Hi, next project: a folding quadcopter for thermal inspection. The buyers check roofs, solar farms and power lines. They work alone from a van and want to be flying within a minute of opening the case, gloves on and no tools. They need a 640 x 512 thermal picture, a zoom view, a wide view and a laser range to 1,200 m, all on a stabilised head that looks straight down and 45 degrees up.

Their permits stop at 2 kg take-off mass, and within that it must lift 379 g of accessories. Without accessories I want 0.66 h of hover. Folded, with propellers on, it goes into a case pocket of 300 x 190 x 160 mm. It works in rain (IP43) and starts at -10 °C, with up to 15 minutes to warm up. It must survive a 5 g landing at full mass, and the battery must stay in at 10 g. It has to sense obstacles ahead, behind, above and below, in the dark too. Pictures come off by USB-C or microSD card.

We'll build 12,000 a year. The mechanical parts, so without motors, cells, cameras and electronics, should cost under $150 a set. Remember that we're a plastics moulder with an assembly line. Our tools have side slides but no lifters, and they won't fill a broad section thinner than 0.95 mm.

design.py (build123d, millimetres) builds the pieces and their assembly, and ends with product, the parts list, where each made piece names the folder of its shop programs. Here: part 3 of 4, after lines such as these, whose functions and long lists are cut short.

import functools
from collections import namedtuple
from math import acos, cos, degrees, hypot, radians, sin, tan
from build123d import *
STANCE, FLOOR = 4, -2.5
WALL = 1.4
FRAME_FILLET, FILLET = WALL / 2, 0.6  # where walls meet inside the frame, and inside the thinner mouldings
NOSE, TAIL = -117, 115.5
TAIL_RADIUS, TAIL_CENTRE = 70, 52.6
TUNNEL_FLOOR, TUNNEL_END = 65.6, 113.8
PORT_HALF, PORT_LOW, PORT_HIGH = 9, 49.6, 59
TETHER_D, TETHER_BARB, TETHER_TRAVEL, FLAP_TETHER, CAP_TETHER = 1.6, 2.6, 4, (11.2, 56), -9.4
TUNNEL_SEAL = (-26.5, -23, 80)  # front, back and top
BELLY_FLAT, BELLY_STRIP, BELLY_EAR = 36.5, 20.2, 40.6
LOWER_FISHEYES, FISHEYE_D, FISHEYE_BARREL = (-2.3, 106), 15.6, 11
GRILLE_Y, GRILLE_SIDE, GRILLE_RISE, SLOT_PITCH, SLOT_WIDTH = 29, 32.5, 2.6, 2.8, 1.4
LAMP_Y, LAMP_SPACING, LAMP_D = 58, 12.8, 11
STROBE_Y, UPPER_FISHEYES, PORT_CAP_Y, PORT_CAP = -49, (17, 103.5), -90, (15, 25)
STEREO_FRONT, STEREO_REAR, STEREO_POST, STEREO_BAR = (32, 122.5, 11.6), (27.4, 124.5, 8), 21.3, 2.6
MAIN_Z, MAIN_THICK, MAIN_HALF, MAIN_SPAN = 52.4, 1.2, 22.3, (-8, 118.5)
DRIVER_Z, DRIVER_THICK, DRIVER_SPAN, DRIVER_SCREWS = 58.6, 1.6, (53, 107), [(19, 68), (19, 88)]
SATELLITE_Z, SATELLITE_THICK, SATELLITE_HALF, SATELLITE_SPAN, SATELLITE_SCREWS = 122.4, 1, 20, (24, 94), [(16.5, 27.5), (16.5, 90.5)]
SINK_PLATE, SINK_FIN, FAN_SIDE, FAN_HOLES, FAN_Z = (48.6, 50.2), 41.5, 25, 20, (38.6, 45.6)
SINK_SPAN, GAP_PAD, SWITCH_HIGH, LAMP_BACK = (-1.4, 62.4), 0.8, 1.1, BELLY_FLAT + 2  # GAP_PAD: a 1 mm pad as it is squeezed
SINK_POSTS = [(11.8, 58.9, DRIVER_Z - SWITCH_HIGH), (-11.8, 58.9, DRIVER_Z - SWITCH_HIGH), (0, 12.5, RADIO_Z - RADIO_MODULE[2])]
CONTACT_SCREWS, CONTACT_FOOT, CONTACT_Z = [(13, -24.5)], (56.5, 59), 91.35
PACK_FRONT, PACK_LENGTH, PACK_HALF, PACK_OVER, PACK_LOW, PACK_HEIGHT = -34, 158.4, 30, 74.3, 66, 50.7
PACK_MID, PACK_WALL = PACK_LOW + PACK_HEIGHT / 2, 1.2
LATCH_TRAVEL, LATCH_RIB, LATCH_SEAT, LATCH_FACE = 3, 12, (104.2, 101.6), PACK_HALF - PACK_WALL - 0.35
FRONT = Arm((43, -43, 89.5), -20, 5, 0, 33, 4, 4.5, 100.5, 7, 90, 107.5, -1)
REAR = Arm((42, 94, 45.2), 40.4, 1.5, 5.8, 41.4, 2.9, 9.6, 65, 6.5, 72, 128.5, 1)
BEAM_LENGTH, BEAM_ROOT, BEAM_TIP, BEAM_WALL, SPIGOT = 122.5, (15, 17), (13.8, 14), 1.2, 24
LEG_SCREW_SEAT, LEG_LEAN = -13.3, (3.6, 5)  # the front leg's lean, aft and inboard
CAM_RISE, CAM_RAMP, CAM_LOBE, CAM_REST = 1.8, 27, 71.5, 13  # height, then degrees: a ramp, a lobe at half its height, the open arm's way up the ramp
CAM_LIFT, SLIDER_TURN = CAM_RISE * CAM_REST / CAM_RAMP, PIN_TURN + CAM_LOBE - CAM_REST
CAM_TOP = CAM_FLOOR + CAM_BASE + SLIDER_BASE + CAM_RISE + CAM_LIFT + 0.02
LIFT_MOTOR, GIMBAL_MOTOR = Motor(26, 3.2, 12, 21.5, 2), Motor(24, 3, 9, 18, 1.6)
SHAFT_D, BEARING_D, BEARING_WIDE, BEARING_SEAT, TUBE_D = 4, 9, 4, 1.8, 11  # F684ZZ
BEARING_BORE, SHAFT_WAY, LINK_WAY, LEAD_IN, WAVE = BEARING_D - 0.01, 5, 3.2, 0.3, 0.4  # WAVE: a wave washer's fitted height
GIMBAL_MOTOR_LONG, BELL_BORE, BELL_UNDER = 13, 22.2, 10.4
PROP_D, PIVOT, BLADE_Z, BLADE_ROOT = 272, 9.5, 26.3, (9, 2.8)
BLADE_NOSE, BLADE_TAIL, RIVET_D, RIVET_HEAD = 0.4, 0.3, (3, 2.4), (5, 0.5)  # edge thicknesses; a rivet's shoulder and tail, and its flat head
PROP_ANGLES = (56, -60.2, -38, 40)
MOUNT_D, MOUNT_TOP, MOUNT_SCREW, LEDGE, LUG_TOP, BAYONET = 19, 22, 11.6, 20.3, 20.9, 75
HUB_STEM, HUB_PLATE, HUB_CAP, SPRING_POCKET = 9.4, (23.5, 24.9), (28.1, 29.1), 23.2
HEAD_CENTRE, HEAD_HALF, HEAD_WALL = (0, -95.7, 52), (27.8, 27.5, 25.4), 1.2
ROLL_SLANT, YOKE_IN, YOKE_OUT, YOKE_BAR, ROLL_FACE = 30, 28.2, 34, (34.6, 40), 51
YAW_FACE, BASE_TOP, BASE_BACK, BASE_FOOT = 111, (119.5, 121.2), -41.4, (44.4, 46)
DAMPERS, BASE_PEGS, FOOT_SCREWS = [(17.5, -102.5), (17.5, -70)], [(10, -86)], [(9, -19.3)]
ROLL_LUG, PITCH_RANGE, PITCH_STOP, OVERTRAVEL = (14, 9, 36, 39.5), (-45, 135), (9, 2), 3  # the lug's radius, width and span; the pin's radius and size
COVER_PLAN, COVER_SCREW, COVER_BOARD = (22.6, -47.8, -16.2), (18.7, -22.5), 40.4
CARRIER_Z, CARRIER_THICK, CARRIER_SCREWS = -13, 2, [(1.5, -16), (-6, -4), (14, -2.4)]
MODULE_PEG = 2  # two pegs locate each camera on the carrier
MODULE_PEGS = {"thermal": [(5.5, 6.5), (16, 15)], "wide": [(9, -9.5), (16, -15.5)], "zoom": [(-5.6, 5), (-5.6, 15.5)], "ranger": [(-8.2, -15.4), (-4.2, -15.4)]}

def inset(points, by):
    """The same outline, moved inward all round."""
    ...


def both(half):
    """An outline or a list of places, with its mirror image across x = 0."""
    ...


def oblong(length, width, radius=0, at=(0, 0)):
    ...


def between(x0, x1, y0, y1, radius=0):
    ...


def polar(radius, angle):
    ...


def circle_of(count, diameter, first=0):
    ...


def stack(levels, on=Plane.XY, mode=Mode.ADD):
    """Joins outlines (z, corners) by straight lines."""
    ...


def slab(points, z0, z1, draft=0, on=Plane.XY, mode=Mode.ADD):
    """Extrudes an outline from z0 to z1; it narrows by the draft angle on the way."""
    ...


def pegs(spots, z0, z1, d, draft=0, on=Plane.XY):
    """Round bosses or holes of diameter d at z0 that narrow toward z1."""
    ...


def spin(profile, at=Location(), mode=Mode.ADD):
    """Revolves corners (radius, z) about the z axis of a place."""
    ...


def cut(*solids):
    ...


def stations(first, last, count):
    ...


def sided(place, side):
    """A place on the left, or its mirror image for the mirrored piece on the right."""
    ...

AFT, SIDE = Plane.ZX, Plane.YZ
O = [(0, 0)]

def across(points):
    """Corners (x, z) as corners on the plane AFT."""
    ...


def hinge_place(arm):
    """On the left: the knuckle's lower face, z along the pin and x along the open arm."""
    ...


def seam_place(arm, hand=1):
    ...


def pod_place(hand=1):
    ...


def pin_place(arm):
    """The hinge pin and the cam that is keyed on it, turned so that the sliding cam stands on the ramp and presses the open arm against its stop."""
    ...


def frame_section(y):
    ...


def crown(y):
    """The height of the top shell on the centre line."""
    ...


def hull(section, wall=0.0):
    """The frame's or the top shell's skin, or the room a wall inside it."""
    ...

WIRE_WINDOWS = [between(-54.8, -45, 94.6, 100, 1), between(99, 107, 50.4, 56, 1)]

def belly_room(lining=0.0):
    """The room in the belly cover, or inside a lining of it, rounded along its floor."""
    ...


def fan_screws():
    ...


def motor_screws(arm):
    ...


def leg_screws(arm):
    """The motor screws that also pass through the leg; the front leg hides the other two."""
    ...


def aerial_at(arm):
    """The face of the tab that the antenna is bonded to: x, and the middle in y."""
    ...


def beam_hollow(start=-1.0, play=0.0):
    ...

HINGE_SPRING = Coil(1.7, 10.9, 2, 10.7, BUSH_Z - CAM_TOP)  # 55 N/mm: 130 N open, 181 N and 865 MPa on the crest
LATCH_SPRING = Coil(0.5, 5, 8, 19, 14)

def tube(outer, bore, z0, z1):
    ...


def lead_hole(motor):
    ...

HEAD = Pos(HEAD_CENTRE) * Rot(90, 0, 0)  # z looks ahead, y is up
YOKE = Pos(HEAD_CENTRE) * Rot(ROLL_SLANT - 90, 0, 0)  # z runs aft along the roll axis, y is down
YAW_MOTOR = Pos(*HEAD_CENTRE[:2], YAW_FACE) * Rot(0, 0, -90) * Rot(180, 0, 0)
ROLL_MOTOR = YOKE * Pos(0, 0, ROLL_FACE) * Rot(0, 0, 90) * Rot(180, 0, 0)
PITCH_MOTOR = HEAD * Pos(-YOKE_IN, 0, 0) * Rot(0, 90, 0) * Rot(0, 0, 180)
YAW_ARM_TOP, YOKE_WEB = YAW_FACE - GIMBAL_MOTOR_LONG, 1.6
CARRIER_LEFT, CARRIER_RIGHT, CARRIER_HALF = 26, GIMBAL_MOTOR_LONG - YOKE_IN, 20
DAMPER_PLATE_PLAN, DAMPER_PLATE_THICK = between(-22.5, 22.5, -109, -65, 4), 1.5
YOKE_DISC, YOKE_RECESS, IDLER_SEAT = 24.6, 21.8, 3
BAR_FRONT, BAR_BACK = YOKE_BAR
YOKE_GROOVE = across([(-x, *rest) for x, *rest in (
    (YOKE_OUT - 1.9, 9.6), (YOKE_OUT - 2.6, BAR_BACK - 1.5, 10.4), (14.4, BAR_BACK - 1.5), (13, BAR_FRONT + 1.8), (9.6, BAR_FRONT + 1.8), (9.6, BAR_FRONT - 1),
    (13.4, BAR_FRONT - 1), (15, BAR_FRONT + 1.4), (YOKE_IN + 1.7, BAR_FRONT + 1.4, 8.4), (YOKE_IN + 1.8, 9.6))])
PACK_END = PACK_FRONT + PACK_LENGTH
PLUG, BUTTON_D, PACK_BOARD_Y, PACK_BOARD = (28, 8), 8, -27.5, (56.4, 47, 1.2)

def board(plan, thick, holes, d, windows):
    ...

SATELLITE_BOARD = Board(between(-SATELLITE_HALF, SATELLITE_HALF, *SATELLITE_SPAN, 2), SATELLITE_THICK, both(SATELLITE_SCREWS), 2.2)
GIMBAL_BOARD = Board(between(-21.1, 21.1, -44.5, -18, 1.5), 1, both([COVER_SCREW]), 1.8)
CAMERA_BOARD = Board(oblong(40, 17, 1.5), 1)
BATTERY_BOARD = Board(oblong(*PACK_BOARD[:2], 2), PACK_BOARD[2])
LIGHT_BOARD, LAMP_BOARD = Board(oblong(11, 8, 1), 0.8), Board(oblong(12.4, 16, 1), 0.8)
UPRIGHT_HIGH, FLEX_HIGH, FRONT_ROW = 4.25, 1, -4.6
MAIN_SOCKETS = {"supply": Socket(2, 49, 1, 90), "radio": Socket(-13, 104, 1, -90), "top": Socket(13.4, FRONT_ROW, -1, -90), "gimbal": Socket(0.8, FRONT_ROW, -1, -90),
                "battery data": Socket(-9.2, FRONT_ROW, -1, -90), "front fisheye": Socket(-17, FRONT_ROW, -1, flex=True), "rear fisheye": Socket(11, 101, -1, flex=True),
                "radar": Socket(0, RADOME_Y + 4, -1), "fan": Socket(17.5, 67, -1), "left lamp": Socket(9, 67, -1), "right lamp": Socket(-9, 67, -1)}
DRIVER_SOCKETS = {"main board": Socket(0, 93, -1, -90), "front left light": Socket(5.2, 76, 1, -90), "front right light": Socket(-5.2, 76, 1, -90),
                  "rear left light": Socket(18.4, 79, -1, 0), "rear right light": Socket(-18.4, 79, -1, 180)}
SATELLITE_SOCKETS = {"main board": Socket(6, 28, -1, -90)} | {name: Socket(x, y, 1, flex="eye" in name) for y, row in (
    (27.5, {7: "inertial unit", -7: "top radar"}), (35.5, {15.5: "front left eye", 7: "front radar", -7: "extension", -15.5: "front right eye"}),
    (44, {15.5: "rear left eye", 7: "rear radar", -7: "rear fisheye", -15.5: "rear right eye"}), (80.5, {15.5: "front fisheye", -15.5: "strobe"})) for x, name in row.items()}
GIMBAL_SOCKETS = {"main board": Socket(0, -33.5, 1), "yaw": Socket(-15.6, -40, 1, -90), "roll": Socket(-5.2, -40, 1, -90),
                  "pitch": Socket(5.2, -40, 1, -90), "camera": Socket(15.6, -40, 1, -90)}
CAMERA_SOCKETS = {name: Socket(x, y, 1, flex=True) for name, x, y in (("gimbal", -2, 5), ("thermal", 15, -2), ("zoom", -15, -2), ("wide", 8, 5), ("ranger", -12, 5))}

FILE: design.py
def make_satellite_board():
    return board(*SATELLITE_BOARD)


def make_gimbal_board():
    return board(*GIMBAL_BOARD)


def make_camera_board():
    return board(*CAMERA_BOARD)


def make_battery_board():
    return board(*BATTERY_BOARD)


def make_light_board():
    return board(*LIGHT_BOARD)


def make_lamp_board():
    return board(*LAMP_BOARD)


# ---------------------------------------------------------------- bought parts

@functools.cache
def screw(kind, d, long):
    """ISO 4762 cap screws, ISO 7045 pan heads and thread-forming screws for plastics."""
    head, high = {"cap": (1.9 * d, d), "pan": (2 * d, 0.8 * d), "tapping": (1.9 * d, 0.83 * d)}[kind]
    point = (0.8 * d, 0.1 * d) if kind == "tapping" else (0.12 * d, 0.38 * d)
    with BuildPart() as part:
        spin([(0, -long), (point[1], -long), (d / 2, point[0] - long), (d / 2, 0), (head / 2, 0), (head / 2, high, high * (0.1 if kind == "cap" else 0.5)), (0, high)])
        with BuildSketch(Plane.XY.offset(high)):
            if kind == "cap":
                RegularPolygon(0.375 * d, 6, major_radius=False)
            else:
                Rectangle(d, 0.25 * d)
                Rectangle(0.25 * d, d)
        extrude(amount=-0.55 * high, mode=Mode.SUBTRACT)
    return part.part


def make_rivet():
    """Its tail is set on the plate, which lies on the shoulder, so that setting squeezes neither hub nor blade. The flat head clears the mount by 1 mm."""
    (shoulder, tail), (head, high) = (d / 2 for d in RIVET_D), RIVET_HEAD
    low, (step, top) = HUB_PLATE[0], HUB_CAP
    with BuildPart() as rivet:
        spin([(0, low - high), (head / 2, low - high), (head / 2, low), (shoulder, low), (shoulder, step), (tail, step), (tail, top), (1.9, top), (1.4, top + 0.6, 0.6), (0, top + 0.6)])
    return rivet.part


def make_stop_pin():
    r = PITCH_STOP[1] / 2
    with BuildPart() as pin:
        spin([(0, 0), (r - 0.2, 0), (r, 0.2), (r, 3.8), (r - 0.2, 4), (0, 4)])
    return pin.part


def clip(groove, outer, thick):
    with BuildPart() as part:
        add(tube(outer, groove, 0, thick))
        slab(between(0, outer, -0.42 * groove, 0.42 * groove), -1, 1, mode=Mode.SUBTRACT)
    return part.part


def circlip(groove, outer, thick):
    with BuildPart() as part:
        add(tube(outer, groove, 0, thick))
        slab(between(groove / 2 + 0.2, groove / 2 + 2.3, -2.1, 2.1, 0.9), 0, thick)
        slab(between(0, outer, -0.2, 0.2), -1, 1, mode=Mode.SUBTRACT)
        cut(pegs([(groove / 2 + 1.35, side * 1.15) for side in (1, -1)], -1, 1, 1.2))
    return part.part


def make_bearing_outer():
    r = BEARING_D / 2
    with BuildPart() as ring:
        spin([(3.8, 0), (5.15, 0), (5.15, 1), (r, 1), (r, BEARING_WIDE), (3.8, BEARING_WIDE), (3.8, BEARING_WIDE - 0.3), (2.85, BEARING_WIDE - 0.3), (2.85, 0.3), (3.8, 0.3)])
    return ring.part


def stator(motor, outer, overhang):
    """Twelve wound teeth on a ring."""
    low, r = motor.flange + 1.4, outer / 2
    with BuildPart() as part:
        with BuildSketch(Plane.XY.offset(low)):
            Circle(r)
            Circle(r - 0.8, mode=Mode.SUBTRACT)
            with PolarLocations(r, 12, 15):
                Rectangle(3, 1.2, mode=Mode.SUBTRACT)
            with PolarLocations((r + TUBE_D / 2) / 2 - 0.2, 12):
                Rectangle(r - TUBE_D / 2 - 0.6, 1.6)
            Circle(TUBE_D / 2 + 1)
            Circle(TUBE_D / 2 + 0.02, mode=Mode.SUBTRACT)
        extrude(amount=motor.tube - low)
        coil_ = slab(oblong(3.2, motor.tube - low + 2 * overhang, 1, (0, (motor.tube + low) / 2)), TUBE_D / 2 + 1.2, r - 1.1, on=SIDE, mode=Mode.PRIVATE)
        with PolarLocations(0, 12):
            add(coil_)
    return part.part


def magnet_ring(outer, bore, inner, span, magnets):
    """A steel ring with fourteen magnets."""
    with BuildPart() as ring:
        add(tube(outer, bore, *span))
        with BuildSketch(Plane.XY.offset(magnets[0])):
            Circle(bore / 2 + 0.1)
            Circle(inner / 2, mode=Mode.SUBTRACT)
            with PolarLocations(inner / 2, 14):
                Rectangle(4, 0.8, mode=Mode.SUBTRACT)
        extrude(amount=magnets[1] - magnets[0])
    return ring.part


def block(plan, z0, z1):
    with BuildPart() as part:
        slab(plan, z0, z1)
    return part.part


def sleeve(hole, z0, z1):
    """It keeps wires off the edge of a hole in metal."""
    return tube(hole + 0.2, hole - 0.6, z0, z1)


SEAL_THICK, SEAL_OVERSIZE, SEAL_X = 1.5, 0.45, (34.1, 33.4)


def wire_seal(arm):
    """Foam round an arm's wires where they enter the flank. Silicone glue fixes them in it, so that no pull reaches a joint. x = 0 is its middle"""
    way_ = between(-49.8, -44, 95.05, 99.45) if arm is FRONT else between(101.5, 104.9, 51, 55.4)
    with BuildPart() as seal:
        slab(inset(WIRE_WINDOWS[arm is REAR], -SEAL_OVERSIZE), -SEAL_THICK / 2, SEAL_THICK / 2, on=SIDE)
        slab(way_, -2, 2, on=SIDE, mode=Mode.SUBTRACT)
    return seal.part


BEAM_SEAL = (97, 101)  # along the beam, between the wires' coil and the pod


def make_beam_seal():
    """Foam glued round an arm's wires: what enters at the root's window stops short of the motor"""
    with BuildPart() as seal:
        add(beam_hollow())
        slab(oblong(30, 30), *BEAM_SEAL, on=SIDE, mode=Mode.INTERSECT)
        slab(between(-3.5, 3.5, -2.6, 1.1, 1), 90, 110, on=SIDE, mode=Mode.SUBTRACT)
    return seal.part


def make_gimbal_wire_seal():
    """Stuck on the connector cover's rim, it bears on the gimbal's base and closes the slot round the cables"""
    half, front, _ = COVER_PLAN
    ways = [oblong(1.3, 1.9, 0.6, (socket.x, -44.9)) for socket in GIMBAL_SOCKETS.values() if socket.looks]
    with BuildPart() as seal:
        slab(both([(half - 0.2, front + 0.1, 2.2), (half - 0.2, BASE_BACK - 0.1 + SEAL_OVERSIZE)]), BASE_FOOT[0], BASE_FOOT[0] + SEAL_THICK)
        cut([slab(way_, 40, 50, mode=Mode.PRIVATE).solid() for way_ in ways])
    return seal.part


def make_tunnel_seal():
    """A dam between the tunnel and the battery: rain that runs forward stops short of the contacts and the floor's opening"""
    front, back, top = TUNNEL_SEAL
    with BuildPart() as seal:
        slab(between(-40, 40, front, back), TUNNEL_FLOOR, top)
        add(hull(frame_section, WALL), mode=Mode.INTERSECT)
        fillet(seal.edges().group_by(Axis.Z)[0].sort_by(SortBy.LENGTH)[:2], FRAME_FILLET)
        slab(across(both([(PACK_HALF - 0.9, PACK_LOW + 0.2, 1), (PACK_HALF - 0.8, top + 1)])), front - 1, back + 1, on=AFT, mode=Mode.SUBTRACT)
    return seal.part


def make_vent_mesh():
    """Pressed into the belly cover behind the fan's inlets and outlets"""
    with BuildPart() as mesh:
        slab(between(-25.3, 25.3, 7.4, 49.4), 33, 40)
        add(belly_room(), mode=Mode.INTERSECT)
        cut(belly_room(0.2))
    return mesh.part


def make_groove_liner():
    """It lines the yoke's groove from the roll shaft to the pitch motor's recess"""
    with BuildPart() as liner:
        slab(YOKE_GROOVE, -0.2, -4.5, -1, AFT)
        slab(inset(YOKE_GROOVE, 0.12), -0.32, -5, -1, AFT, Mode.SUBTRACT)
        slab(across([(-11.5, BAR_BACK), (-YOKE_OUT, BAR_BACK), (-YOKE_OUT, YOKE_DISC / 2), (-20, YOKE_DISC / 2), (-20, BAR_FRONT), (-11.5, BAR_FRONT)]), 0, -6, on=AFT, mode=Mode.INTERSECT)
    return liner.part


def make_angle_sensor():
    """It lies round the motor's lead hole; the windings are soldered to it."""
    with BuildPart() as flex:
        slab([polar(7, 136), polar(10.6, 136), polar(11, 165), polar(11, 195), polar(10.6, 224), polar(7, 224), polar(6.9, 180)], GIMBAL_MOTOR.flange, GIMBAL_MOTOR.flange + 0.35)
        cut(pegs([lead_hole(GIMBAL_MOTOR)[0]], 0, 5, 1.4))
    return flex.part


def make_fisheye():
    r = FISHEYE_D / 2
    with BuildPart() as camera:
        spin([(0, -8), (FISHEYE_BARREL / 2, -8), (FISHEYE_BARREL / 2, 0), (r, 0), (r, 1.3), (r - 0.8, 1.8), (3.6, 2.2), (3.2, 1.9), (1.8, 3.2, 3), (0, 3.2)])
    return camera.part


def stereo_camera(eye):
    """From the face of its bar."""
    r = eye[2] / 2
    with BuildPart() as camera:
        slab(oblong(7, 7, 1), 0, 2.4)
        spin([(0, 2.4), (r, 2.4), (r, 5), (r - 0.8, 5), (r - 1.2, 4.6), (1.8, 4.6), (1, 5, 1), (0, 5)])
    return camera.part


def module_pegs(name):
    return pegs(MODULE_PEGS[name], CARRIER_Z, CARRIER_Z - 1.5, MODULE_PEG - 0.04)


def lens_module(name, at, side, body_end, d, end):
    with BuildPart() as module:
        slab(oblong(side, side, side / 4.5, at), CARRIER_Z, body_end)
        spin([(0, body_end), (d / 2, body_end), (d / 2, end - LEAD_IN), (d / 2 - LEAD_IN, end), (d / 2 - 1, end), (d / 2 - 2, end - 1), (d / 5, end - 0.5, 6), (0, end - 0.5)], Pos(*at))
        add(module_pegs(name))
    return module.part


def window_module(name, at, window, body):
    """Its body fills the room beside the pitch motor, and is smaller than a catalogue module's"""
    with BuildPart() as module:
        slab(body, CARRIER_Z, 13.5)
        stack([(z, inset(oblong(*window, at), by)) for z, by in ((13, 0.1), (HEAD_HALF[2] - 0.4, 0.1), (HEAD_HALF[2] - 0.1, 0.1 + LEAD_IN))])
        add(module_pegs(name))
    return module.part


def make_fan_frame():
    low, high = FAN_Z
    with BuildPart() as frame:
        slab(oblong(FAN_SIDE, FAN_SIDE, 2.4, (0, GRILLE_Y)), low, high)
        cut(pegs([(0, GRILLE_Y)], low - 1, high + 1, 23.4), pegs(fan_screws(), low - 1, high + 1, 2.3))
        for size in ((24, 1.6), (1.6, 24)):
            slab(oblong(*size, at=(0, GRILLE_Y)), high - 1, high)
        add(pegs([(0, GRILLE_Y)], high - 1.25, high, 11))
    return frame.part


def make_fan_impeller():
    with BuildPart() as impeller:
        add(pegs(O, 0.3, FAN_Z[1] - FAN_Z[0] - 1.3, 11))
        vane = slab([(-2.2, 0.6), (-1.4, 0.6), (2.2, 5.2), (1.4, 5.2)], 4.5, 11, on=SIDE, mode=Mode.PRIVATE)
        with PolarLocations(0, 7):
            add(vane)
    return impeller.part

def blades(grown=0.0):
    return [slab(oblong(0.8 + grown, 5.4 + grown, at=(x, PACK_FRONT + 2.3)), CONTACT_Z - 2.5 - grown, CONTACT_Z + 2.5 + grown, mode=Mode.PRIVATE).solid() for x in stations(-11, 11, 8)]


def make_contact_block():
    with BuildPart() as contacts:
        slab(between(-16, 16, PACK_FRONT - 2.5, PACK_FRONT - 0.1), CONTACT_FOOT[0], CONTACT_Z + 6)
        slab(between(-16, 16, PACK_FRONT - 2.5, -22), *CONTACT_FOOT)
        add(blades())
        cut(pegs(both(CONTACT_SCREWS), 50, 60, 2.2))
    return contacts.part


def make_battery_plug():
    with BuildPart() as plug:
        slab(across(oblong(*PLUG, 0.9, (0, PACK_MID))), PACK_FRONT, PACK_BOARD_Y, on=AFT)
        cut(blades(0.06))
    return plug.part


def make_power_button():
    with BuildPart() as button:
        slab(oblong(9, 9, 1, (PACK_MID, 0)), 116.1, 122.5, on=AFT)
        add(pegs([(PACK_MID, 0)], 122, PACK_END + 0.2, BUTTON_D, on=AFT))
    return button.part


def make_usb_socket():
    """On the main board, close behind the tail flap"""
    z = MAIN_Z + MAIN_THICK + 1.6
    with BuildPart() as socket:
        slab(across(oblong(9, 3.2, 1.5, (0, z))), 112.5, 119.8, on=AFT)
        slab(across(oblong(8.4, 2.6, 1.2, (0, z))), 113.5, 121, on=AFT, mode=Mode.SUBTRACT)
    return socket.part


def make_card_socket():
    """Under the main board's edge"""
    with BuildPart() as socket:
        slab(between(-7, 7, 103.5, MAIN_SPAN[1]), MAIN_Z - 1.9, MAIN_Z)
        slab(across(between(-5.6, 5.6, MAIN_Z - 1.5, MAIN_Z - 0.5)), 104.5, 120, on=AFT, mode=Mode.SUBTRACT)
    return socket.part


def make_extension_socket():
    """USB-C receptacle on its carrier; z = 0 is the seat under the top shell."""
    with BuildPart() as socket:
        slab(oblong(8, 14, 2), -3, 0)
        slab(oblong(3.2, 9, 1.5), 0, 1.6)
        slab(oblong(2.6, 8.4, 1.2), -2, 2, mode=Mode.SUBTRACT)
    return socket.part


# ---------------------------------------------------------------- where everything stands

STAND = Pos(0, 0, FLOOR) * Rot(-STANCE, 0, 0)
DOWN = Rot(180, 0, 0)
ARMS = [(FRONT, 1), (FRONT, -1), (REAR, 1), (REAR, -1)]
CORNERS = ["front left", "front right", "rear left", "rear right"]
HANDS = [arm.hand * side for arm, side in ARMS]  # 1: pod on the +y side of the beam, and a propeller that turns counter-clockwise
HINGES = [STAND * sided(hinge_place(arm), side) for arm, side in ARMS]
PINS = [STAND * sided(pin_place(arm), side) for arm, side in ARMS]
BEAMS = [hinge * seam_place(arm, hand) for hinge, (arm, _), hand in zip(HINGES, ARMS, HANDS)]
PODS = [beam * pod_place(hand) for beam, hand in zip(BEAMS, HANDS)]
BASES = [pod * Rot(0, 0, hand * arm.screw) for pod, (arm, _), hand in zip(PODS, ARMS, HANDS)]
HEADINGS = [arm.heading if side > 0 else 180 - arm.heading for arm, side in ARMS]
ROTORS = [pod * Rot(0, 0, angle - heading) for pod, angle, heading in zip(PODS, PROP_ANGLES, HEADINGS)]
BLADES = [rotor * Rot(0, 0, turn) * Pos(PIVOT, 0, BLADE_Z) for rotor in ROTORS for turn in (0, 180)]
GIMBAL_MOTORS = [STAND * place for place in (YAW_MOTOR, ROLL_MOTOR, PITCH_MOTOR)]
MOTORS = [(place, LIFT_MOTOR) for place in BASES] + [(place, GIMBAL_MOTOR) for place in GIMBAL_MOTORS]
CAMERA = STAND * HEAD
IDLER = CAMERA * Pos(CARRIER_LEFT + 1, 0, 0) * Rot(0, -90, 0)
BEARINGS = [place * end for place, motor in MOTORS for end in (Pos(0, 0, BEARING_SEAT), Pos(0, 0, motor.tube + 1) * DOWN)] + [IDLER]
FRONT_BAR = STAND * Pos(0, NOSE + STEREO_BAR, STEREO_FRONT[1]) * Rot(90, 0, 0)  # z looks out of the aircraft
REAR_BAR = STAND * Pos(0, TAIL - STEREO_BAR, STEREO_REAR[1]) * Rot(-90, 0, 0)
LAMPS = [STAND * Pos(0, STROBE_Y, crown(STROBE_Y) - 1.8)] + [STAND * Pos(x, LAMP_Y, BELLY_FLAT + 0.2) * DOWN for x, _ in both([(LAMP_SPACING / 2, 0)])]
LIGHTS = [pod * Pos(10.6, 0, -7.8) * Location(SIDE) for pod in PODS]
GAP_PADS = [STAND * Pos(x, y, z - GAP_PAD) for x, y, z in SINK_POSTS] + [STAND * Pos(x, LAMP_Y, LAMP_BACK + GAP_PAD) * DOWN for x, _ in both([(LAMP_SPACING / 2, 0)])]
CATCHES = [STAND * Pos(*both(DAMPERS)[k], YAW_FACE) for k in (0, 2)]
PROCESSOR_Y, IMU_Y, TOP_RADAR_Y, PATCH_Y, CAMERA_BOARD_Y = 27, -6, -26, 62, 9
CAMERA_BOARD_PLACE = CAMERA * Pos(0, CAMERA_BOARD_Y, CARRIER_Z - CARRIER_THICK - 0.8) * DOWN


def at_spots(spots, z, frame=STAND, down=False):
    return [frame * Pos(*spot[:2], z) * (DOWN if down else Location()) for spot in spots]


def in_pods(spots_of, z):
    return [(k, place) for k, (arm, _) in enumerate(ARMS) for place in at_spots([(x, HANDS[k] * y) for x, y in spots_of(arm)], z, PODS[k], True)]


def round_motor(place, z, down):
    return at_spots(circle_of(3, GIMBAL_MOTOR.circle), z, place, down)


LEG_SCREW_PLACES = in_pods(leg_screws, LEG_SCREW_SEAT)
MOTOR_SCREW_PLACES = in_pods(lambda arm: motor_screws(arm)[len(leg_screws(arm)):], -1.5)
GIMBAL_SCREW_PLACES = [screw_ for place, webs in zip(GIMBAL_MOTORS, ((DAMPER_PLATE_THICK, YOKE_WEB), (1.8, YOKE_WEB), (YOKE_WEB, CARRIER_THICK)))
                       for screw_ in round_motor(place, -webs[0], True) + round_motor(place, GIMBAL_MOTOR_LONG + webs[1], False)]
AERIALS = [pod * Pos(aerial_at(arm)[0], hand * aerial_at(arm)[1], -2) for pod, (arm, _), hand in zip(PODS, ARMS, HANDS)]


# ---------------------------------------------------------------- bill of materials

GREY, BELLY_GREY, GUN, BLACK = "#b4b7b8 plastic", "#8e8e8b paint", "#6c6c6a paint", "#1c1c1e plastic"
MADE = [
    ("PC-ABS", GREY, ["Top shell", "Nose fascia", "Tail fascia", "Left hinge cover", "Right hinge cover"]),
    ("PC-ABS", BLACK, ["Upper deck", "Lamp bezel"]),
    ("PC-ABS", BELLY_GREY, ["Belly cover", "Left shoulder cover", "Right shoulder cover", "Radome", "Connector cover"]),
    ("PC-ABS", GUN, ["Yoke cap"]),
    ("PC-ABS V0", GREY, ["Battery tray", "Battery lid"]),
    ("acetal (POM)", "#9a9d9e plastic", ["Left latch", "Right latch", "Catch pin"]),
    ("PA6-GF30", GREY, ["Mid frame"] + [f"{corner.capitalize()} {part}" for corner in CORNERS for part in ("root", "beam", "leg")]),
    ("PA6-GF30", "#3a3a3b plastic", ["CW blade", "CCW blade"]),
    ("PA6-GF30", BLACK, ["CW hub", "CCW hub", "CW mount", "CCW mount"]),
    ("PC", "clear", ["Lamp lens", "Arm lens"]),
    ("silicone", "#a4a7a8 rubber", ["Port cap", "Port flap"]),
    ("silicone", "black rubber", ["Damper"]),
    ("aluminium A380", GUN, ["Gimbal base", "Yaw arm", "Yoke", "Head front", "Head rear"]),
    ("aluminium A380", "aluminium", ["Heat sink"]),
    ("aluminium 6061-T6", "#2a2a2c anodised aluminium", ["Motor base", "Gimbal motor base", "Gimbal bell"]),
    ("aluminium 6061-T6", "#c8401e anodised aluminium", ["Rotor cap"]),
    ("aluminium 5052-H32", "#2a2a2c anodised aluminium", ["Front stereo bar", "Rear stereo bar", "Hub plate", "Damper plate", "Carrier"]),
    ("stainless steel 420", "stainless steel", ["Hinge pin", "Turning cam", "Sliding cam"]),
    ("stainless steel 303", "stainless steel", ["Motor shaft", "Gimbal shaft", "Idler pin"]),
    ("stainless steel 304", "stainless steel", ["Propeller spring", "Latch spring", "Hinge bush"]),
    ("spring steel", "blackened steel", ["Hinge spring"]),
    ("FR4", "#1d3a2a plastic", ["Main board", "Motor controller", "Radio board", "Satellite board", "Gimbal board", "Camera board", "Battery board", "Light board", "Lamp board"]),
]
STANDARD = {
    "TAPPING 1.4x4": ["Bar screw"], "TAPPING 1.7x5": ["Shoulder screw", "Hinge screw"], "TAPPING 1.7x6": ["Nose screw"],
    "TAPPING 2x5": ["Satellite screw", "Radio screw"], "TAPPING 2x8": ["Waist screw", "Contact screw"], "TAPPING 2x10": ["Sink screw"],
    "TAPPING 2x6": ["Belly screw", "Deck screw", "Main board screw", "Controller screw", "Foot screw"],
    # All machine screws go in with medium thread locker
    "ISO4762 M2x4": ["Motor screw"], "ISO4762 M2x16": ["Leg screw"], "ISO4762 M2x20": ["Head screw"], "ISO7045 M2x4": ["Mount screw"], "ISO7045 M2x10": ["Fan screw"],
    "ISO7045 M1.6x4": ["Gimbal screw"], "ISO7045 M1.6x6": ["Carrier screw"], "ISO7045 M1.6x8": ["Cover screw"],
    "DIN6799 3.2": ["Shaft clip"], "ISO2338 2x4": ["Stop pin"], "INSERT M3x4": ["Accessory nut"],
}
LENS = "#101114 glass"
UNITS = [  # piece, what is bought, finish, grams
    ("Motor stator", "frameless brushless motor 2307, 12 slots, 14 poles, 700 rpm/V, 14.8 V 10 A steady, 18 A peak", "copper", 22),
    ("Rotor ring", "frameless brushless motor 2307, 12 slots, 14 poles, 700 rpm/V, 14.8 V 10 A steady, 18 A peak", "blackened steel", 13),
    ("Gimbal stator", "frameless gimbal motor 1905, 12 slots, 14 poles, 12 V 1.2 A peak", "copper", 6.5),
    ("Gimbal magnet ring", "frameless gimbal motor 1905, 12 slots, 14 poles, 12 V 1.2 A peak", "nickel", 3.5),
    ("Bearing outer ring", "flanged ball bearing F684ZZ 4 x 9 x 4", "steel", 0.8),
    ("Bearing inner ring", "flanged ball bearing F684ZZ 4 x 9 x 4", "steel", 0.3),
    ("Hinge clip", "circlip DIN 471 6 x 0.7", "blackened steel", 0.08),
    ("Preload washer", "bearing preload wave washer 4.1 x 5.8, 10 N at 0.4", "steel", 0.02),
    ("Blade washer", "light wave washer 3.1 x 6, 8 N at 0.4", "stainless steel", 0.02),
    ("Blade rivet", "stainless semi-tubular shoulder rivet 3 x 4.6, tail 2.4, flat head 5", "stainless steel", 0.35),
    ("Catch washer", "push-on retaining washer 1.6 x 6.4", "stainless steel", 0.04),
    ("Angle sensor", "magnetic angle encoder on a flex, pulse-width output, 3.3 V", "#7a4a14 plastic", 0.2),
    ("Lead sleeve", "silicone grommet sleeve 3.8 x 3", "black rubber", 0.02),
    ("Gimbal lead sleeve", "silicone grommet sleeve 2.7 x 1.9", "black rubber", 0.01),
    ("Link sleeve", "silicone grommet sleeve 3.4 x 2.6", "black rubber", 0.01),
    ("Plate sleeve", "silicone grommet sleeve 5.2 x 4.4", "black rubber", 0.02),
    ("Groove liner", "self-adhesive silicone edge tape 0.12", "black rubber", 0.01),
    ("Front wire seal", "closed-cell EPDM foam grommet 1.5 thick", "black rubber", 0.02),
    ("Rear wire seal", "closed-cell EPDM foam grommet 1.5 thick, slit", "black rubber", 0.02),
    ("Gimbal wire seal", "self-adhesive closed-cell EPDM foam grommet 1.5 thick, slit", "black rubber", 0.06),
    ("Tunnel seal", "self-adhesive closed-cell EPDM foam, die-cut, 3.5 thick", "black rubber", 0.1),
    ("Tab spacer", "double-sided adhesive foam strip 18 x 3 x 4.3", "black rubber", 0.03),
    ("Vent mesh", "self-adhesive water-repellent polyester vent mesh, 0.4 mm openings, 60% open", BLACK, 0.3),
    ("Cap mesh", "self-adhesive water-repellent polyester vent mesh ring 26.4 x 16, 0.4 mm openings, 60% open", BLACK, 0.04),
    ("Beam seal", "closed-cell EPDM foam plug 4 thick, slit", "black rubber", 0.05),
    ("Fan frame", "fan with brushless motor 25 x 25 x 7, 5 V 0.6 W", BLACK, 3),
    ("Fan impeller", "fan with brushless motor 25 x 25 x 7, 5 V 0.6 W", BLACK, 2),
    ("Front stereo camera", "stereo vision camera module, 60 x 80 degrees, 3.3 V 0.2 W", LENS, 1.5),
    ("Rear stereo camera", "small stereo vision camera module, 60 x 80 degrees, 3.3 V 0.2 W", LENS, 1),
    ("Fisheye camera", "fisheye camera module, 180 degrees, 3.3 V 0.2 W", LENS, 3),
    ("Radar", "60 GHz radar module 38 x 14 x 2, 5 V 0.5 W", "#23402c plastic", 2),
    ("Thermal camera", "uncooled thermal camera core 640 x 512, 13 mm f/1.2, 5 V 1 W", LENS, 24),
    ("Zoom camera", "periscope zoom camera module 48 MP, 11.8 to 43.3 mm, 3.3 V 1 W", LENS, 16),
    ("Wide camera", "wide camera module 50 MP, 85 degrees, 3.3 V 0.8 W", LENS, 9),
    ("Rangefinder", "laser rangefinder module 1200 m, 3.3 V 0.8 W", LENS, 8),
    ("Processor", "vision and flight processor with 4 GB of stacked DRAM, BGA 17 x 17, 0.8 V 6 W", BLACK, 1.5),
    ("Radio module", "shielded four-band video radio module with modem, amplifiers and filters, 20 x 22 x 2.5, 5 V 3 W", "tin", 3),
    ("Thermal pad", "soft silicone thermal gap pad 17 x 17 x 1", "#d9909a rubber", 0.6),
    ("Gap pad", "soft silicone thermal gap pad 11.4 x 3.4 x 1, 6 W/mK", "#d9909a rubber", 0.1),
    ("Camera pad", "adhesive thermal gap pad 26 x 16 x 0.8", "#d9909a rubber", 0.8),
    ("Gel pad", "adhesive damping gel pad 18 x 18 x 3", "#5aa0c8 rubber", 1),
    ("Inertial unit", "inertial measurement unit with barometer on a weighted carrier, 3.3 V", "aluminium", 11),
    ("Patch antenna", "ceramic satellite patch antenna 25 x 25 x 4", "#d8cba0 plastic", 10),
    ("Long antenna", "printed strip antenna 50 x 5, 900 MHz to 5.8 GHz", "#23402c plastic", 0.6),
    ("Short antenna", "printed strip antenna 24 x 5, 2.4 to 5.8 GHz", "#23402c plastic", 0.3),
    ("Extension socket", "USB-C socket on a carrier", "stainless steel", 1),
    ("USB socket", "USB-C socket for a board's edge, 9 x 7.3 x 3.2", "stainless steel", 0.4),
    ("Card socket", "push-push microSD card socket 14 x 15 x 1.9", "stainless steel", 0.5),
    ("Contact block", "battery blade contact block, 8 blades, 60 A", BLACK, 8),
    ("Battery plug", "battery blade socket, 8 ways, 60 A", BLACK, 4),
    ("Cell", "lithium polymer pouch cell 3.72 V 8070 mAh, 54 x 116 x 11, with thermistor", "aluminium", 108),
    ("Heater foil", "heater foil 15 V 10 W with thermostat and thermal fuse", "#b8741a plastic", 2),
    ("Power button", "sealed push button switch with four addressable charge lamps", "#9a9d9e plastic", 1.2),
]
PIECES = {name: {"folder": name.lower().replace(" ", "_"), "material": material, "finish": finish} for material, finish, names in MADE for name in names}
PIECES |= {name: {"bought": size, "finish": "stainless steel" if name in ("Cover screw", "Stop pin") else "blackened steel"} for size, names in STANDARD.items() for name in names}
PIECES |= {name: {"bought": what, "finish": finish, "grams": grams} for name, what, finish, grams in UNITS}
PIECES["Blade rivet"]["set"] = True


# ---------------------------------------------------------------- what moves, what holds and how it goes together

def named(piece, *numbers):
    return [f"{piece}-{n}" for n in numbers or (1,)]


def each(piece, count, first=1):
    return named(piece, *range(first, first + count))


def point(place, *at):
    return [round(v, 3) for v in (place * Pos(*at)).position]


def way(place, x=0, y=0, z=0):
    return [round(v, 6) for v in (place * Pos(x, y, z)).position - place.position]


def put(names, place=None, x=0, y=0, z=0, **more):
    """A step of the assembly: the pieces come from (x, y, z) away, in a place's coordinates."""
    step = {"put": [names] if isinstance(names, str) else names}
    travel = hypot(x, y, z)
    return step | more | ({"from": way(place, x / travel, y / travel, z / travel), "travel": travel} if travel else {})


def group(name, *steps):
    return {"group": name, "steps": list(steps)}


def bearing(n):
    return [f"Bearing outer ring-{n}", f"Bearing inner ring-{n}"]


def motor_pieces(k):
    """Base, stator, magnet ring, rotor and shaft of the four lift motors, then of the three gimbal motors."""
    names = ["Motor base", "Motor stator", "Rotor ring", "Rotor cap", "Motor shaft"] if k < 4 else \
        ["Gimbal motor base", "Gimbal stator", "Gimbal magnet ring", "Gimbal bell", "Gimbal shaft"]
    return [f"{name}-{k % 4 + 1}" for name in names]


def motor_fixed(k):
    return motor_pieces(k)[:2] + each("Bearing outer ring", 2, 2 * k + 1) + ([f"Angle sensor-{k - 3}", f"Gimbal lead sleeve-{k - 3}", f"Plate sleeve-{k - 2}"] if k > 3 else [f"Lead sleeve-{k + 1}"])


def motor_turning(k):
    return motor_pieces(k)[2:] + each("Bearing inner ring", 2, 2 * k + 1) + [f"Preload washer-{k + 1}", f"Shaft clip-{k + 1}"] + (named("Link sleeve", k - 3) if k > 3 else named("Cap mesh", k + 1))


def arm_pieces(k):
    """Root, beam, leg and antenna."""
    return [f"{CORNERS[k].capitalize()} {part}-1" for part in ("root", "beam", "leg")] + named(("Long antenna", "Short antenna")[k // 2], k % 2 + 1)


def propeller_pieces(k):
    """Mount, hub and both blades."""
    hand, n = "CCW" if HANDS[k] > 0 else "CW", k // 2 + 1
    return [f"{hand} mount-{n}", f"{hand} hub-{n}"] + each(f"{hand} blade", 2, 2 * n - 1)


def motor_fixings(n):
    """The screws and sleeves at a gimbal motor's base (odd n) or bell (even n)."""
    m = (n + 1) // 2
    return each("Gimbal screw", 3, 3 * n - 2) + (named("Gimbal lead sleeve", m) + named("Plate sleeve", m + 1) if n % 2 else named("Link sleeve", m))


def screws_of(k, piece, places):
    return [f"{piece}-{n + 1}" for n, (owner, _) in enumerate(places) if owner == k]


SIDES = [("left", 1), ("right", -1)]
CAMERAS = ["Thermal camera-1", "Wide camera-1", "Zoom camera-1", "Rangefinder-1"]
STACK = ["Cell-1", "Heater foil-1", "Cell-2", "Cell-3", "Heater foil-2", "Cell-4"]
BLADE_SWING, BLADE_STOWED = 93.7, 92
BODIES = {
    "frame": ["Mid frame-1"],
    "battery": ["Battery tray-1", "Battery lid-1", "Battery board-1", "Battery plug-1", "Power button-1", *STACK, *each("Tab spacer", 2), *each("Latch spring", 2)],
    "left latch": ["Left latch-1"], "right latch": ["Right latch-1"], "fan": ["Fan impeller-1"], "port cap": ["Port cap-1"], "port flap": ["Port flap-1"],
    "yaw arm": ["Yaw arm-1", *motor_turning(4), *motor_fixed(5), *each("Gimbal screw", 6, 4)],
    "yoke": ["Yoke-1", "Groove liner-1", "Idler pin-1", "Stop pin-1", "Bearing inner ring-15", *each("Yoke cap", 2), *motor_turning(5), *motor_fixed(6), *each("Gimbal screw", 6, 10)],
    "camera": ["Carrier-1", "Head front-1", "Head rear-1", "Camera board-1", "Camera pad-1", "Plate sleeve-1", "Bearing outer ring-15", *CAMERAS, *motor_turning(6),
               *each("Gimbal screw", 3, 16), *each("Carrier screw", 3), *each("Head screw", 4)],
}
JOINTS, STOPS, FOLLOWERS, SPRINGS, DRIVES, JOINS, ORDER = [], [], [], [], [], [], []


def joint(name, kind, on, moves, place, span=None, **more):
    JOINTS.append({"name": name, "type": kind, "on": on, "moves": moves, "at": point(place, 0, 0, 0), "axis": way(place, z=1)} | ({"range": span} if span else {}) | more)


def stowed(k):
    """The hub lies across its arm, and both blades nest along it, a little away from the flank."""
    turn = (HEADINGS[k] - PROP_ANGLES[k] - 5 * HANDS[k]) % 180 - 90
    swing = BLADE_STOWED if (PROP_ANGLES[k] + turn - HEADINGS[k]) % 360 < 180 else -BLADE_STOWED
    return {f"{CORNERS[k]} rotor": turn, f"{CORNERS[k]} blade 1": swing, f"{CORNERS[k]} blade 2": -swing}


def join(how, base, *others):
    JOINS.extend([other, base, how] for other in others)


def spring(copy, place, coil_, low, high):
    SPRINGS.append({"copy": copy, "from": [low, point(place, 0, 0, 0)], "to": [high, point(place, 0, 0, coil_.fitted)]})


# Motors
for k, (place, _) in enumerate(MOTORS):
    base, winding, magnets, rotor, shaft = motor_pieces(k)
    sensor = named("Angle sensor", k - 3) if k > 3 else []
    lining, mesh = ([], []) if sensor else (named("Lead sleeve", k + 1), named("Cap mesh", k + 1))
    join("glue", base, winding, *sensor)
    join("press", base, *(lining or named("Gimbal lead sleeve", k - 3)), *each("Bearing outer ring", 2, 2 * k + 1))
    join("glue", rotor, magnets, *mesh)
    join("press", shaft, rotor, *each("Bearing inner ring", 2, 2 * k + 1))  # in the inner rings it is a size-on-size push fit, kept by the clip
    # No pressing force passes the balls: a sleeve backs the upper inner ring through the empty lower seat while the shaft goes in, the lower bearing
    # is pushed on both rings at once, and the rotor is pressed on last, with the shaft's end on the anvil.
    ORDER += [group(f"rotor {k + 1}", put(rotor), *(put(s, place, z=-10) for s in mesh), put(magnets, place, z=-25)),
              group(f"motor {k + 1}", put(base), put(bearing(2 * k + 2), place, z=10), put(shaft, place, z=20), put(bearing(2 * k + 1), place, z=-10),
                    put(f"Preload washer-{k + 1}", place, z=-8), put(f"Shaft clip-{k + 1}", place, x=-8),
                    *(put(s, place, z=30) for s in lining + sensor + [winding, f"@rotor {k + 1}"]))]

# Arms, rotors and propellers
for k, (arm, side) in enumerate(ARMS):
    name, n, hand, hinge, pod = CORNERS[k], k + 1, HANDS[k], HINGES[k], PODS[k]
    root, beam, leg, aerial = arm_pieces(k)
    mount, hub, *pair = propeller_pieces(k)
    long_screws, short_screws = screws_of(k, "Leg screw", LEG_SCREW_PLACES), screws_of(k, "Motor screw", MOTOR_SCREW_PLACES)
    rivets, washers = each("Blade rivet", 2, 2 * k + 1), each("Blade washer", 2, 2 * k + 1)
    BODIES[f"{name} arm"] = [root, beam, leg, aerial, f"Beam seal-{n}", f"Arm lens-{n}", f"Light board-{n}", f"Hinge bush-{n}", *long_screws, *short_screws, *motor_fixed(k)]
    BODIES[f"{name} cam"] = [f"Sliding cam-{n}"]
    BODIES[f"{name} rotor"] = [mount, hub, f"Hub plate-{n}", f"Propeller spring-{n}", *rivets, *washers, *each("Mount screw", 2, 2 * k + 1), *motor_turning(k)]
    before = {} if arm is REAR else stowed(k + 2) | {f"{CORNERS[k + 2]} fold": REAR.swing}
    joint(f"{name} fold", "hinge", "frame", f"{name} arm", hinge * (DOWN if hand > 0 else Location()), [0, arm.swing],
          holds_by=[f"Sliding cam-{n}", f"Turning cam-{n}"], after=stowed(k) | before, lifted=True)
    joint(f"{name} detent", "slide", f"{name} arm", f"{name} cam", hinge, [-CAM_LIFT, CAM_RISE - CAM_LIFT + 0.1])
    joint(f"{name} rotor", "hinge", f"{name} arm", f"{name} rotor", pod)
    STOPS += [{"joint": f"{name} fold", "at": 0, "between": [root, "Mid frame-1"]}, {"joint": f"{name} fold", "at": arm.swing, "between": [beam if arm is FRONT else root, "Mid frame-1"]}]
    FOLLOWERS.append({"joint": f"{name} detent", "between": [f"Sliding cam-{n}", f"Turning cam-{n}"], "toward": -1})
    spring(f"Hinge spring-{n}", hinge * Pos(0, 0, CAM_TOP), HINGE_SPRING, f"{name} cam", f"{name} arm")
    # 700 rpm/V gives 0.0136 N m an ampere, and a newton of thrust takes 1.2 A. The aircraft is nose heavy: in hover a front rotor gives 5 N, and 6.7 N
    # (8.1 A, 0.11 N m) with the payload. Motor, wires and bridge bear 9 A for good, 9.7 A for 8.5 N at 7500 rpm, and 15 A while it speeds up.
    DRIVES.append({"joint": f"{name} rotor", "by": motor_pieces(k)[1:3], "rated": 0.12, "peak": 0.2, "speed": 45000})
    for m, blade in enumerate(pair):  # the washer's 8 N hold a stowed blade with 8 N mm; its weight turns it with 2
        BODIES[f"{name} blade {m + 1}"] = [blade]
        joint(f"{name} blade {m + 1}", "hinge", f"{name} rotor", f"{name} blade {m + 1}", BLADES[2 * k + m], [-BLADE_SWING, BLADE_SWING], holds_by=[washers[m], blade])
        join("stake", f"Hub plate-{n}", rivets[m])
    # Toughened epoxy on plasma-treated nylon: a 25 N landing presses the 24 mm spigot with 2.7 MPa. A front leg has one screw only: that arm is changed whole.
    join("glue", beam, root, aerial, f"Beam seal-{n}", f"Arm lens-{n}", *([leg] if arm is FRONT else []))
    join("glue", f"Arm lens-{n}", f"Light board-{n}")
    join("press", f"Rotor cap-{n}", f"Propeller spring-{n}")
    join("snap", f"Turning cam-{n}", f"Hinge clip-{n}")
    join("snap", mount, hub)  # a bayonet: pressed down 0.6 mm against the spring and twisted
    ORDER += [group(f"light {n}", put(f"Arm lens-{n}"), put(f"Light board-{n}", pod, x=-10)),
              group(f"cartridge {n}", put(f"Turning cam-{n}"), *(put(f"{piece}-{n}", hinge, z=20) for piece in ("Sliding cam", "Hinge spring", "Hinge bush", "Hinge clip"))),
              group(f"{name} arm", put(beam), put(f"@motor {n}", pod, z=20), *([put(short_screws, pod, z=-20)] if short_screws else []),
                    put(f"@light {n}", pod, z=-20), put(aerial, pod, z=-20), put(leg, pod, z=-60), put(long_screws, pod, z=-25), put(f"Beam seal-{n}", BEAMS[k], x=-110), put(root, BEAMS[k], x=-SPIGOT - 8),
                    put(f"@cartridge {n}", hinge, z=20)),
              group(f"propeller {n}", put(hub), put(rivets, pod, z=-15), put(pair, pod, z=15), put(washers, pod, z=15), put(f"Hub plate-{n}", pod, z=15))]

# Gimbal
# 0.033 N m an ampere: 0.6 A for good, 1.2 A at the peak. Roll and pitch are balanced to 0.003 N m; the camera's weight is no load on yaw.
# Each axis has a hard stop 3 degrees past both ends of its range, which the start-up sweep finds to tell the angle sensor's seven periods apart.
for name, on, moves, k, span in (("gimbal yaw", "frame", "yaw arm", 4, [-45, 45]), ("gimbal roll", "yaw arm", "yoke", 5, [-45, 45]), ("gimbal pitch", "yoke", "camera", 6, list(PITCH_RANGE))):
    joint(name, "hinge", on, moves, MOTORS[k][0], span)
    DRIVES.append({"joint": name, "by": motor_pieces(k)[1:3], "rated": 0.02, "peak": 0.04, "speed": 200})
joint("fan", "hinge", "frame", "fan", STAND * Pos(0, GRILLE_Y, FAN_Z[0]))
DRIVES.append({"joint": "fan", "by": ["Fan frame-1", "Fan impeller-1"], "rated": 0.0003, "peak": 0.0005, "speed": 60000})
join("glue", "Carrier-1", *CAMERAS, "Camera pad-1")
join("glue", "Camera pad-1", "Camera board-1")
join("press", "Carrier-1", "Bearing outer ring-15", "Plate sleeve-1", "Link sleeve-3")
join("press", "Damper plate-1", "Plate sleeve-2")
join("press", "Yaw arm-1", "Link sleeve-1", "Plate sleeve-3")
join("press", "Yoke-1", "Link sleeve-2", "Plate sleeve-4", "Stop pin-1")
join("press", "Idler pin-1", "Yoke-1", "Bearing inner ring-15")  # a push fit in the inner ring
join("glue", "Yoke-1", "Groove liner-1", *each("Yoke cap", 2))
for damper in each("Damper", 4):
    join("snap", damper, "Damper plate-1", "Gimbal base-1")
for n in (1, 2):
    join("press", f"Catch pin-{n}", f"Damper-{2 * n - 1}", f"Catch washer-{n}")
ROLL = STAND * YOKE
# The cameras' flexes are plugged before the rear half shuts them in. The idler pin lines the pitch axis up before the motor's screws are tightened.
ORDER += [
    group("camera", put("Carrier-1"), put(bearing(15), CAMERA, x=10), put("@motor 7", CAMERA, x=-15), put(motor_fixings(6), CAMERA, x=8),
          put("Plate sleeve-1", CAMERA, z=10), put("Camera pad-1", CAMERA, z=-10), put("Camera board-1", CAMERA, z=-10), put(CAMERAS, CAMERA, z=45),
          put("Head rear-1", CAMERA, z=-30), put(each("Carrier screw", 3), CAMERA, z=45), put("Head front-1", CAMERA, z=35), put(each("Head screw", 4), CAMERA, z=-35)),
    group("yoke", put("Yoke-1"), put("Groove liner-1", ROLL, y=-15)),
    group("gimbal", put("Damper plate-1"), put("@motor 5", STAND, z=-15), put(motor_fixings(1), STAND, z=10), put("Yaw arm-1", STAND, z=-20),
          put(motor_fixings(2), STAND, z=-10), put("@motor 6", ROLL, z=-10), put(motor_fixings(3), ROLL, z=10), put("@yoke", ROLL, z=-40),
          put(motor_fixings(4), ROLL, z=-10), put("@camera", STAND, y=-70), put(["Idler pin-1", "Stop pin-1"], CAMERA, x=15),
          put(motor_fixings(5), CAMERA, x=-12), put("Yoke cap-1", CAMERA, x=10), put("Yoke cap-2", CAMERA, x=-10),
          put(each("Damper", 4), STAND, z=15), put("Gimbal base-1", STAND, z=85), put(each("Catch pin", 2), STAND, z=20), put(each("Catch washer", 2), STAND, z=-5)),
]

# Battery
joint("battery", "slide", "frame", "battery", STAND * Pos(0, TUNNEL_END, PACK_MID) * Rot(-90, 0, 0), [0, 155], comes_out=True,
      after={f"{name} latch": LATCH_TRAVEL for name, _ in SIDES}, holds_by=["Left latch-1", "Mid frame-1"])
for n, (name, side) in enumerate(SIDES):
    seat = STAND * Pos(side * LATCH_RIB, *LATCH_SEAT) * Rot(0, 90 * side, 0)
    joint(f"{name} latch", "slide", "battery", f"{name} latch", seat * DOWN, [0, LATCH_TRAVEL])
    spring(f"Latch spring-{n + 1}", seat, LATCH_SPRING, "battery", f"{name} latch")
    ORDER.append(group(f"{name} latch", put(f"{name.capitalize()} latch-1"), put(f"Latch spring-{n + 1}", seat, z=-12)))
    STOPS.append({"joint": f"{name} latch", "at": LATCH_TRAVEL, "between": [f"{name.capitalize()} latch-1", "Battery lid-1"]})
join("weld", "Battery tray-1", "Battery lid-1")  # ultrasonically: the pack is never opened, and fits its tunnel one way only
join("solder", "Battery board-1", "Battery plug-1")
join("glue", "Battery tray-1", "Cell-1", "Power button-1")
for lower, upper in zip(STACK, STACK[1:]):
    join("glue", lower, upper)
for spacer in each("Tab spacer", 2):
    join("glue", spacer, "Cell-2", "Battery board-1")
# The tabs and leads pass through the board, and are soldered on its outer face before the stack goes into the tray
ORDER += [
    group("battery board", put("Battery board-1"), put("Battery plug-1", STAND, y=-10)),
    group("cells", put(STACK[0]), *(put(piece, STAND, z=20) for piece in STACK[1:]), put(each("Tab spacer", 2), STAND, y=-10), put("@battery board", STAND, y=-15)),
    group("battery lid", put("Battery lid-1"), put(["@left latch", "@right latch"], STAND, z=-30)),
    group("battery", put("Battery tray-1"), *(put(piece, STAND, z=50) for piece in ("@cells", "Power button-1", "@battery lid"))),
]

# Fuselage
join("glue", "Front stereo bar-1", *each("Front stereo camera", 2), "Radar-1")
join("glue", "Rear stereo bar-1", *each("Rear stereo camera", 2), "Radar-2")
join("glue", "Upper deck-1", "Radar-3", "Gel pad-1")
join("glue", "Gel pad-1", "Inertial unit-1")
join("glue", "Satellite board-1", "Patch antenna-1")
join("glue", "Top shell-1", "Nose fascia-1", "Tail fascia-1", "Lamp lens-1", "Extension socket-1", *each("Fisheye camera", 2))
join("press", "Top shell-1", *each("Accessory nut", 2))  # knurled inserts, melted in
join("snap", "Mid frame-1", "Upper deck-1")
# Each cover pulls out as far as its tether's barb, and then swings aside on it
for name, shell, place in (("port cap", "Top shell-1", Pos(0, PORT_CAP_Y, crown(PORT_CAP_Y))), ("port flap", "Mid frame-1", Pos(0, TAIL_CENTRE + TAIL_RADIUS, PORT_LOW) * Rot(-90, 0, 0))):
    joint(name, "slide", "frame", name, STAND * place, [0, TETHER_TRAVEL], holds_by=[*BODIES[name], shell])
join("glue", "Mid frame-1", "Tunnel seal-1")
join("press", "Mid frame-1", *each("Front wire seal", 2), *each("Rear wire seal", 2))
join("glue", "Belly cover-1", "Vent mesh-1", "Radome-1", "Lamp bezel-1", *each("Fisheye camera", 2, 3))
join("glue", "Radome-1", "Radar-4")
join("glue", "Connector cover-1", "Gimbal wire seal-1")
join("glue", "Lamp bezel-1", *each("Lamp lens", 2, 2))
for n in (1, 2, 3):
    join("glue", f"Lamp lens-{n}", f"Lamp board-{n}")
join("solder", "Main board-1", "Processor-1", "USB socket-1", "Card socket-1")
join("solder", "Radio board-1", "Radio module-1")
join("glue", "Heat sink-1", "Thermal pad-1", *each("Gap pad", 5))  # they cling by their own tack, and are squeezed by a fifth
above = lambda names, far=20: put(names, STAND, z=far)
below = lambda names, far=30: put(names, STAND, z=-far)
for end, bar, n in (("Front", FRONT_BAR, 1), ("Rear", REAR_BAR, 2)):
    fascia_ = "Nose fascia" if n == 1 else "Tail fascia"
    ORDER += [group(f"{end.lower()} sensors", put(f"{end} stereo bar-1"), put(each(f"{end} stereo camera", 2) + named("Radar", n), bar, z=10)),
              group(fascia_.lower(), put(f"{fascia_}-1"), put(f"@{end.lower()} sensors", bar, z=-12), put(each("Bar screw", 2, 2 * n - 1), bar, z=-10))]
ORDER += [
    group("deck", put("Upper deck-1"), above(["Satellite board-1", "Radar-3", "Gel pad-1"]), above(["Patch antenna-1", "Inertial unit-1"]), above(each("Satellite screw", 4))),
    group("top", put("Top shell-1"), above(each("Accessory nut", 2) + each("Fisheye camera", 2) + ["Port cap-1"]), below(["Lamp lens-1", "Extension socket-1"]),
          below("Lamp board-1"), put("@nose fascia", STAND, y=-15), put("@tail fascia", STAND, y=15), below("@deck"), below(each("Deck screw", 6))),
    group("landing light", put("Lamp bezel-1"), above(each("Lamp lens", 2, 2))),
    group("belly", put("Belly cover-1"), below(each("Fisheye camera", 2, 3) + ["Radome-1", "@landing light"]), above(["Radar-4", "Vent mesh-1", *each("Lamp board", 2, 2)])),
    group("connector cover", put("Connector cover-1"), above("Gimbal wire seal-1")),
    group("main board", put("Main board-1"), below(["Processor-1", "Card socket-1"]), above("USB socket-1")),
    group("radio", put("Radio board-1"), below("Radio module-1")),
    group("cooler", put("Heat sink-1"), above(["Thermal pad-1", *each("Gap pad", 3)]), below(each("Gap pad", 2, 4)), below(["Fan frame-1", "Fan impeller-1"]), below(each("Fan screw", 4))),
]
CARD_FIRST = [way(STAND, z=-0.6), way(STAND, y=-1.5), way(STAND, z=-30)]  # the main board rises, and then slides aft into the port
# The top is plugged up before its deck closes it, and its lead reaches the main board while the belly is still open
AIRFRAME = [
    put("Mid frame-1"), above("Tunnel seal-1", 60),
    *(put([f"Front wire seal-{n}", f"Rear wire seal-{n}"], STAND, x=25 * side) for n, side in ((1, 1), (2, -1))),
    *(step for k in range(4) for step in (put(f"@{CORNERS[k]} arm", HINGES[k], x=40), put(f"Hinge pin-{k + 1}", HINGES[k], z=-30))),
    below(["Left hinge cover-1", "Right hinge cover-1"], 12), below(each("Hinge screw", 4), 12),
    below(["Contact block-1", "Motor controller-1", "@radio"], 60), below(each("Contact screw", 2) + each("Controller screw", 4) + each("Radio screw", 4)),
    put("@main board", path=CARD_FIRST), below("@cooler"), below(each("Sink screw", 4) + each("Main board screw", 2)),
    above("@top", 30), below(each("Nose screw", 4), 12), put("Port flap-1", STAND, y=15),
    below("@belly"), below(each("Belly screw", 8) + each("Waist screw", 2)), below(["Left shoulder cover-1", "Right shoulder cover-1"]), below(each("Shoulder screw", 2)),
    below("@gimbal", 100), below(each("Foot screw", 2)), below("Gimbal board-1"), below("@connector cover"), below(each("Cover screw", 2)),
]
PRESSED_IN = {f"{name.capitalize()} latch-1": way(STAND, x=-side * LATCH_TRAVEL) for name, side in SIDES}
ORDER += [group("airframe", *AIRFRAME), put("@battery"), put("@airframe", STAND, y=-170, aside=PRESSED_IN)]
for k, rotor in enumerate(ROTORS):
    ORDER += [put(propeller_pieces(k)[0], rotor, z=20), put(each("Mount screw", 2, 2 * k + 1), rotor, z=15), put(f"Propeller spring-{k + 1}", rotor, z=20),
              put(f"@propeller {k + 1}", rotor, z=20, turn={"at": point(rotor, 0, 0, 0), "axis": way(rotor, z=1), "angle": HANDS[k] * BAYONET})]


# ---------------------------------------------------------------- wiring
# 14.88 V, 60 A peak: four cells > fuses and protection switches in plus, shunt in minus > plug > contact block > two leads > motor controller.
#   It feeds four bridges of 9 A steady and 15 A peak (three phase wires, a shunt with its amplifier and a throttle line each, sensorless), the arm lights and,
#   by one lead, 3 A, the main board. The battery board's own controller reads the power button and two cells' thermistors, shuts the switches and
#   runs both heater foils. There is no stop button: those switches and the flight controller's stop command cut the drives.
# 14.88 V, 1.5 A: main board > gimbal board, with three drivers; one cable takes each motor's phases and its angle sensor's lines.
# 5 V, 2 A twice on the main board: fan, lower radar and both 1 W landing lights; radio board (four antennas on coax) and satellite board (three radars,
#   1 W strobe, extension socket). 5 V, 1 A on the gimbal board: through the hollow shafts to the camera board (three cameras, rangefinder).
# 3.3 V, made on each board: stereo and fisheye cameras, inertial unit, angle sensors. 0.8 V, 7.5 A on the main board: processor.
# Pictures: each camera's MIPI lanes > a serialiser on the camera or satellite board > one pair each (the lower fisheyes directly) > processor > radio, card and USB.
CABLES, CORES = [], [(1, "red"), (-1, "black")]


def along(body, place, *corners):
    return [(body, (place * Pos(corner_)).position) for corner_ in corners]


def fixed(*corners):
    return along("frame", STAND, *corners)


def cable(d, colour, corners):
    """A cable past (body, point) corners, each rounded to a little over three diameters."""
    entry = lambda body, at, heading: [body, [round(v, 2) for v in at], [round(v, 4) for v in heading]]
    legs = [b - a for (_, a), (_, b) in zip(corners, corners[1:])]
    wanted = [0, *(3.3 * d * tan(radians(u.get_angle(v)) / 2) + 0.1 for u, v in zip(legs, legs[1:])), 0]
    fits = [1, *(min(1, (leg.length - 0.1) / (a + b + 1e-9)) for leg, a, b in zip(legs, wanted, wanted[1:])), 1]
    through = [entry(*corners[0], legs[0].normalized())]
    for k, (body, at) in enumerate(corners[1:-1], 1):
        before, after, reach = legs[k - 1].normalized(), legs[k].normalized(), wanted[k] * min(fits[k:k + 2])
        through += [entry(body, at - before * reach, before), entry(body, at + after * reach, after)]
    CABLES.append({"d": d, "finish": f"{colour} rubber", "through": through + [entry(*corners[-1], legs[-1].normalized())]})


def plugged(socket, z, thick, lead=3.2):
    """The last two corners of a cable that ends in a socket, on a board whose underside is at z."""
    face = z + thick * (socket.side > 0)
    if socket.looks is None:
        return [(socket.x, socket.y, face + socket.side * ((FLEX_HIGH if socket.flex else UPRIGHT_HIGH) + rise)) for rise in (lead, 0)]
    return [(socket.x + dx, socket.y + dy, face + socket.side * 1.5) for dx, dy in (polar(2.6 + out, socket.looks) for out in (lead, 0))]


to_main = lambda name, lead=3.2: plugged(MAIN_SOCKETS[name], MAIN_Z, MAIN_THICK, lead)
to_driver = lambda name, lead=3.2: plugged(DRIVER_SOCKETS[name], DRIVER_Z, DRIVER_THICK, lead)
to_satellite = lambda name, lead=3.2: plugged(SATELLITE_SOCKETS[name], SATELLITE_Z, SATELLITE_THICK, lead)
to_gimbal = lambda name, lead=3.2: plugged(GIMBAL_SOCKETS[name], COVER_BOARD, 1, lead)
to_camera = lambda name: along("camera", CAMERA_BOARD_PLACE, *plugged(CAMERA_SOCKETS[name], 0, 1, 4.4))

# Through each arm: three phases, the light's lead and the antenna's coax. Folding winds 18 mm of them onto the rear knuckle and 15 onto the front one.
# A loose coil in the beam holds 25 mm to spare; it also lets the phases be soldered with the controller outside the frame.
COIL_START, COIL_RADIUS, COIL_STEP, COIL_CORNERS = 87, 4.4, 4.1, 13
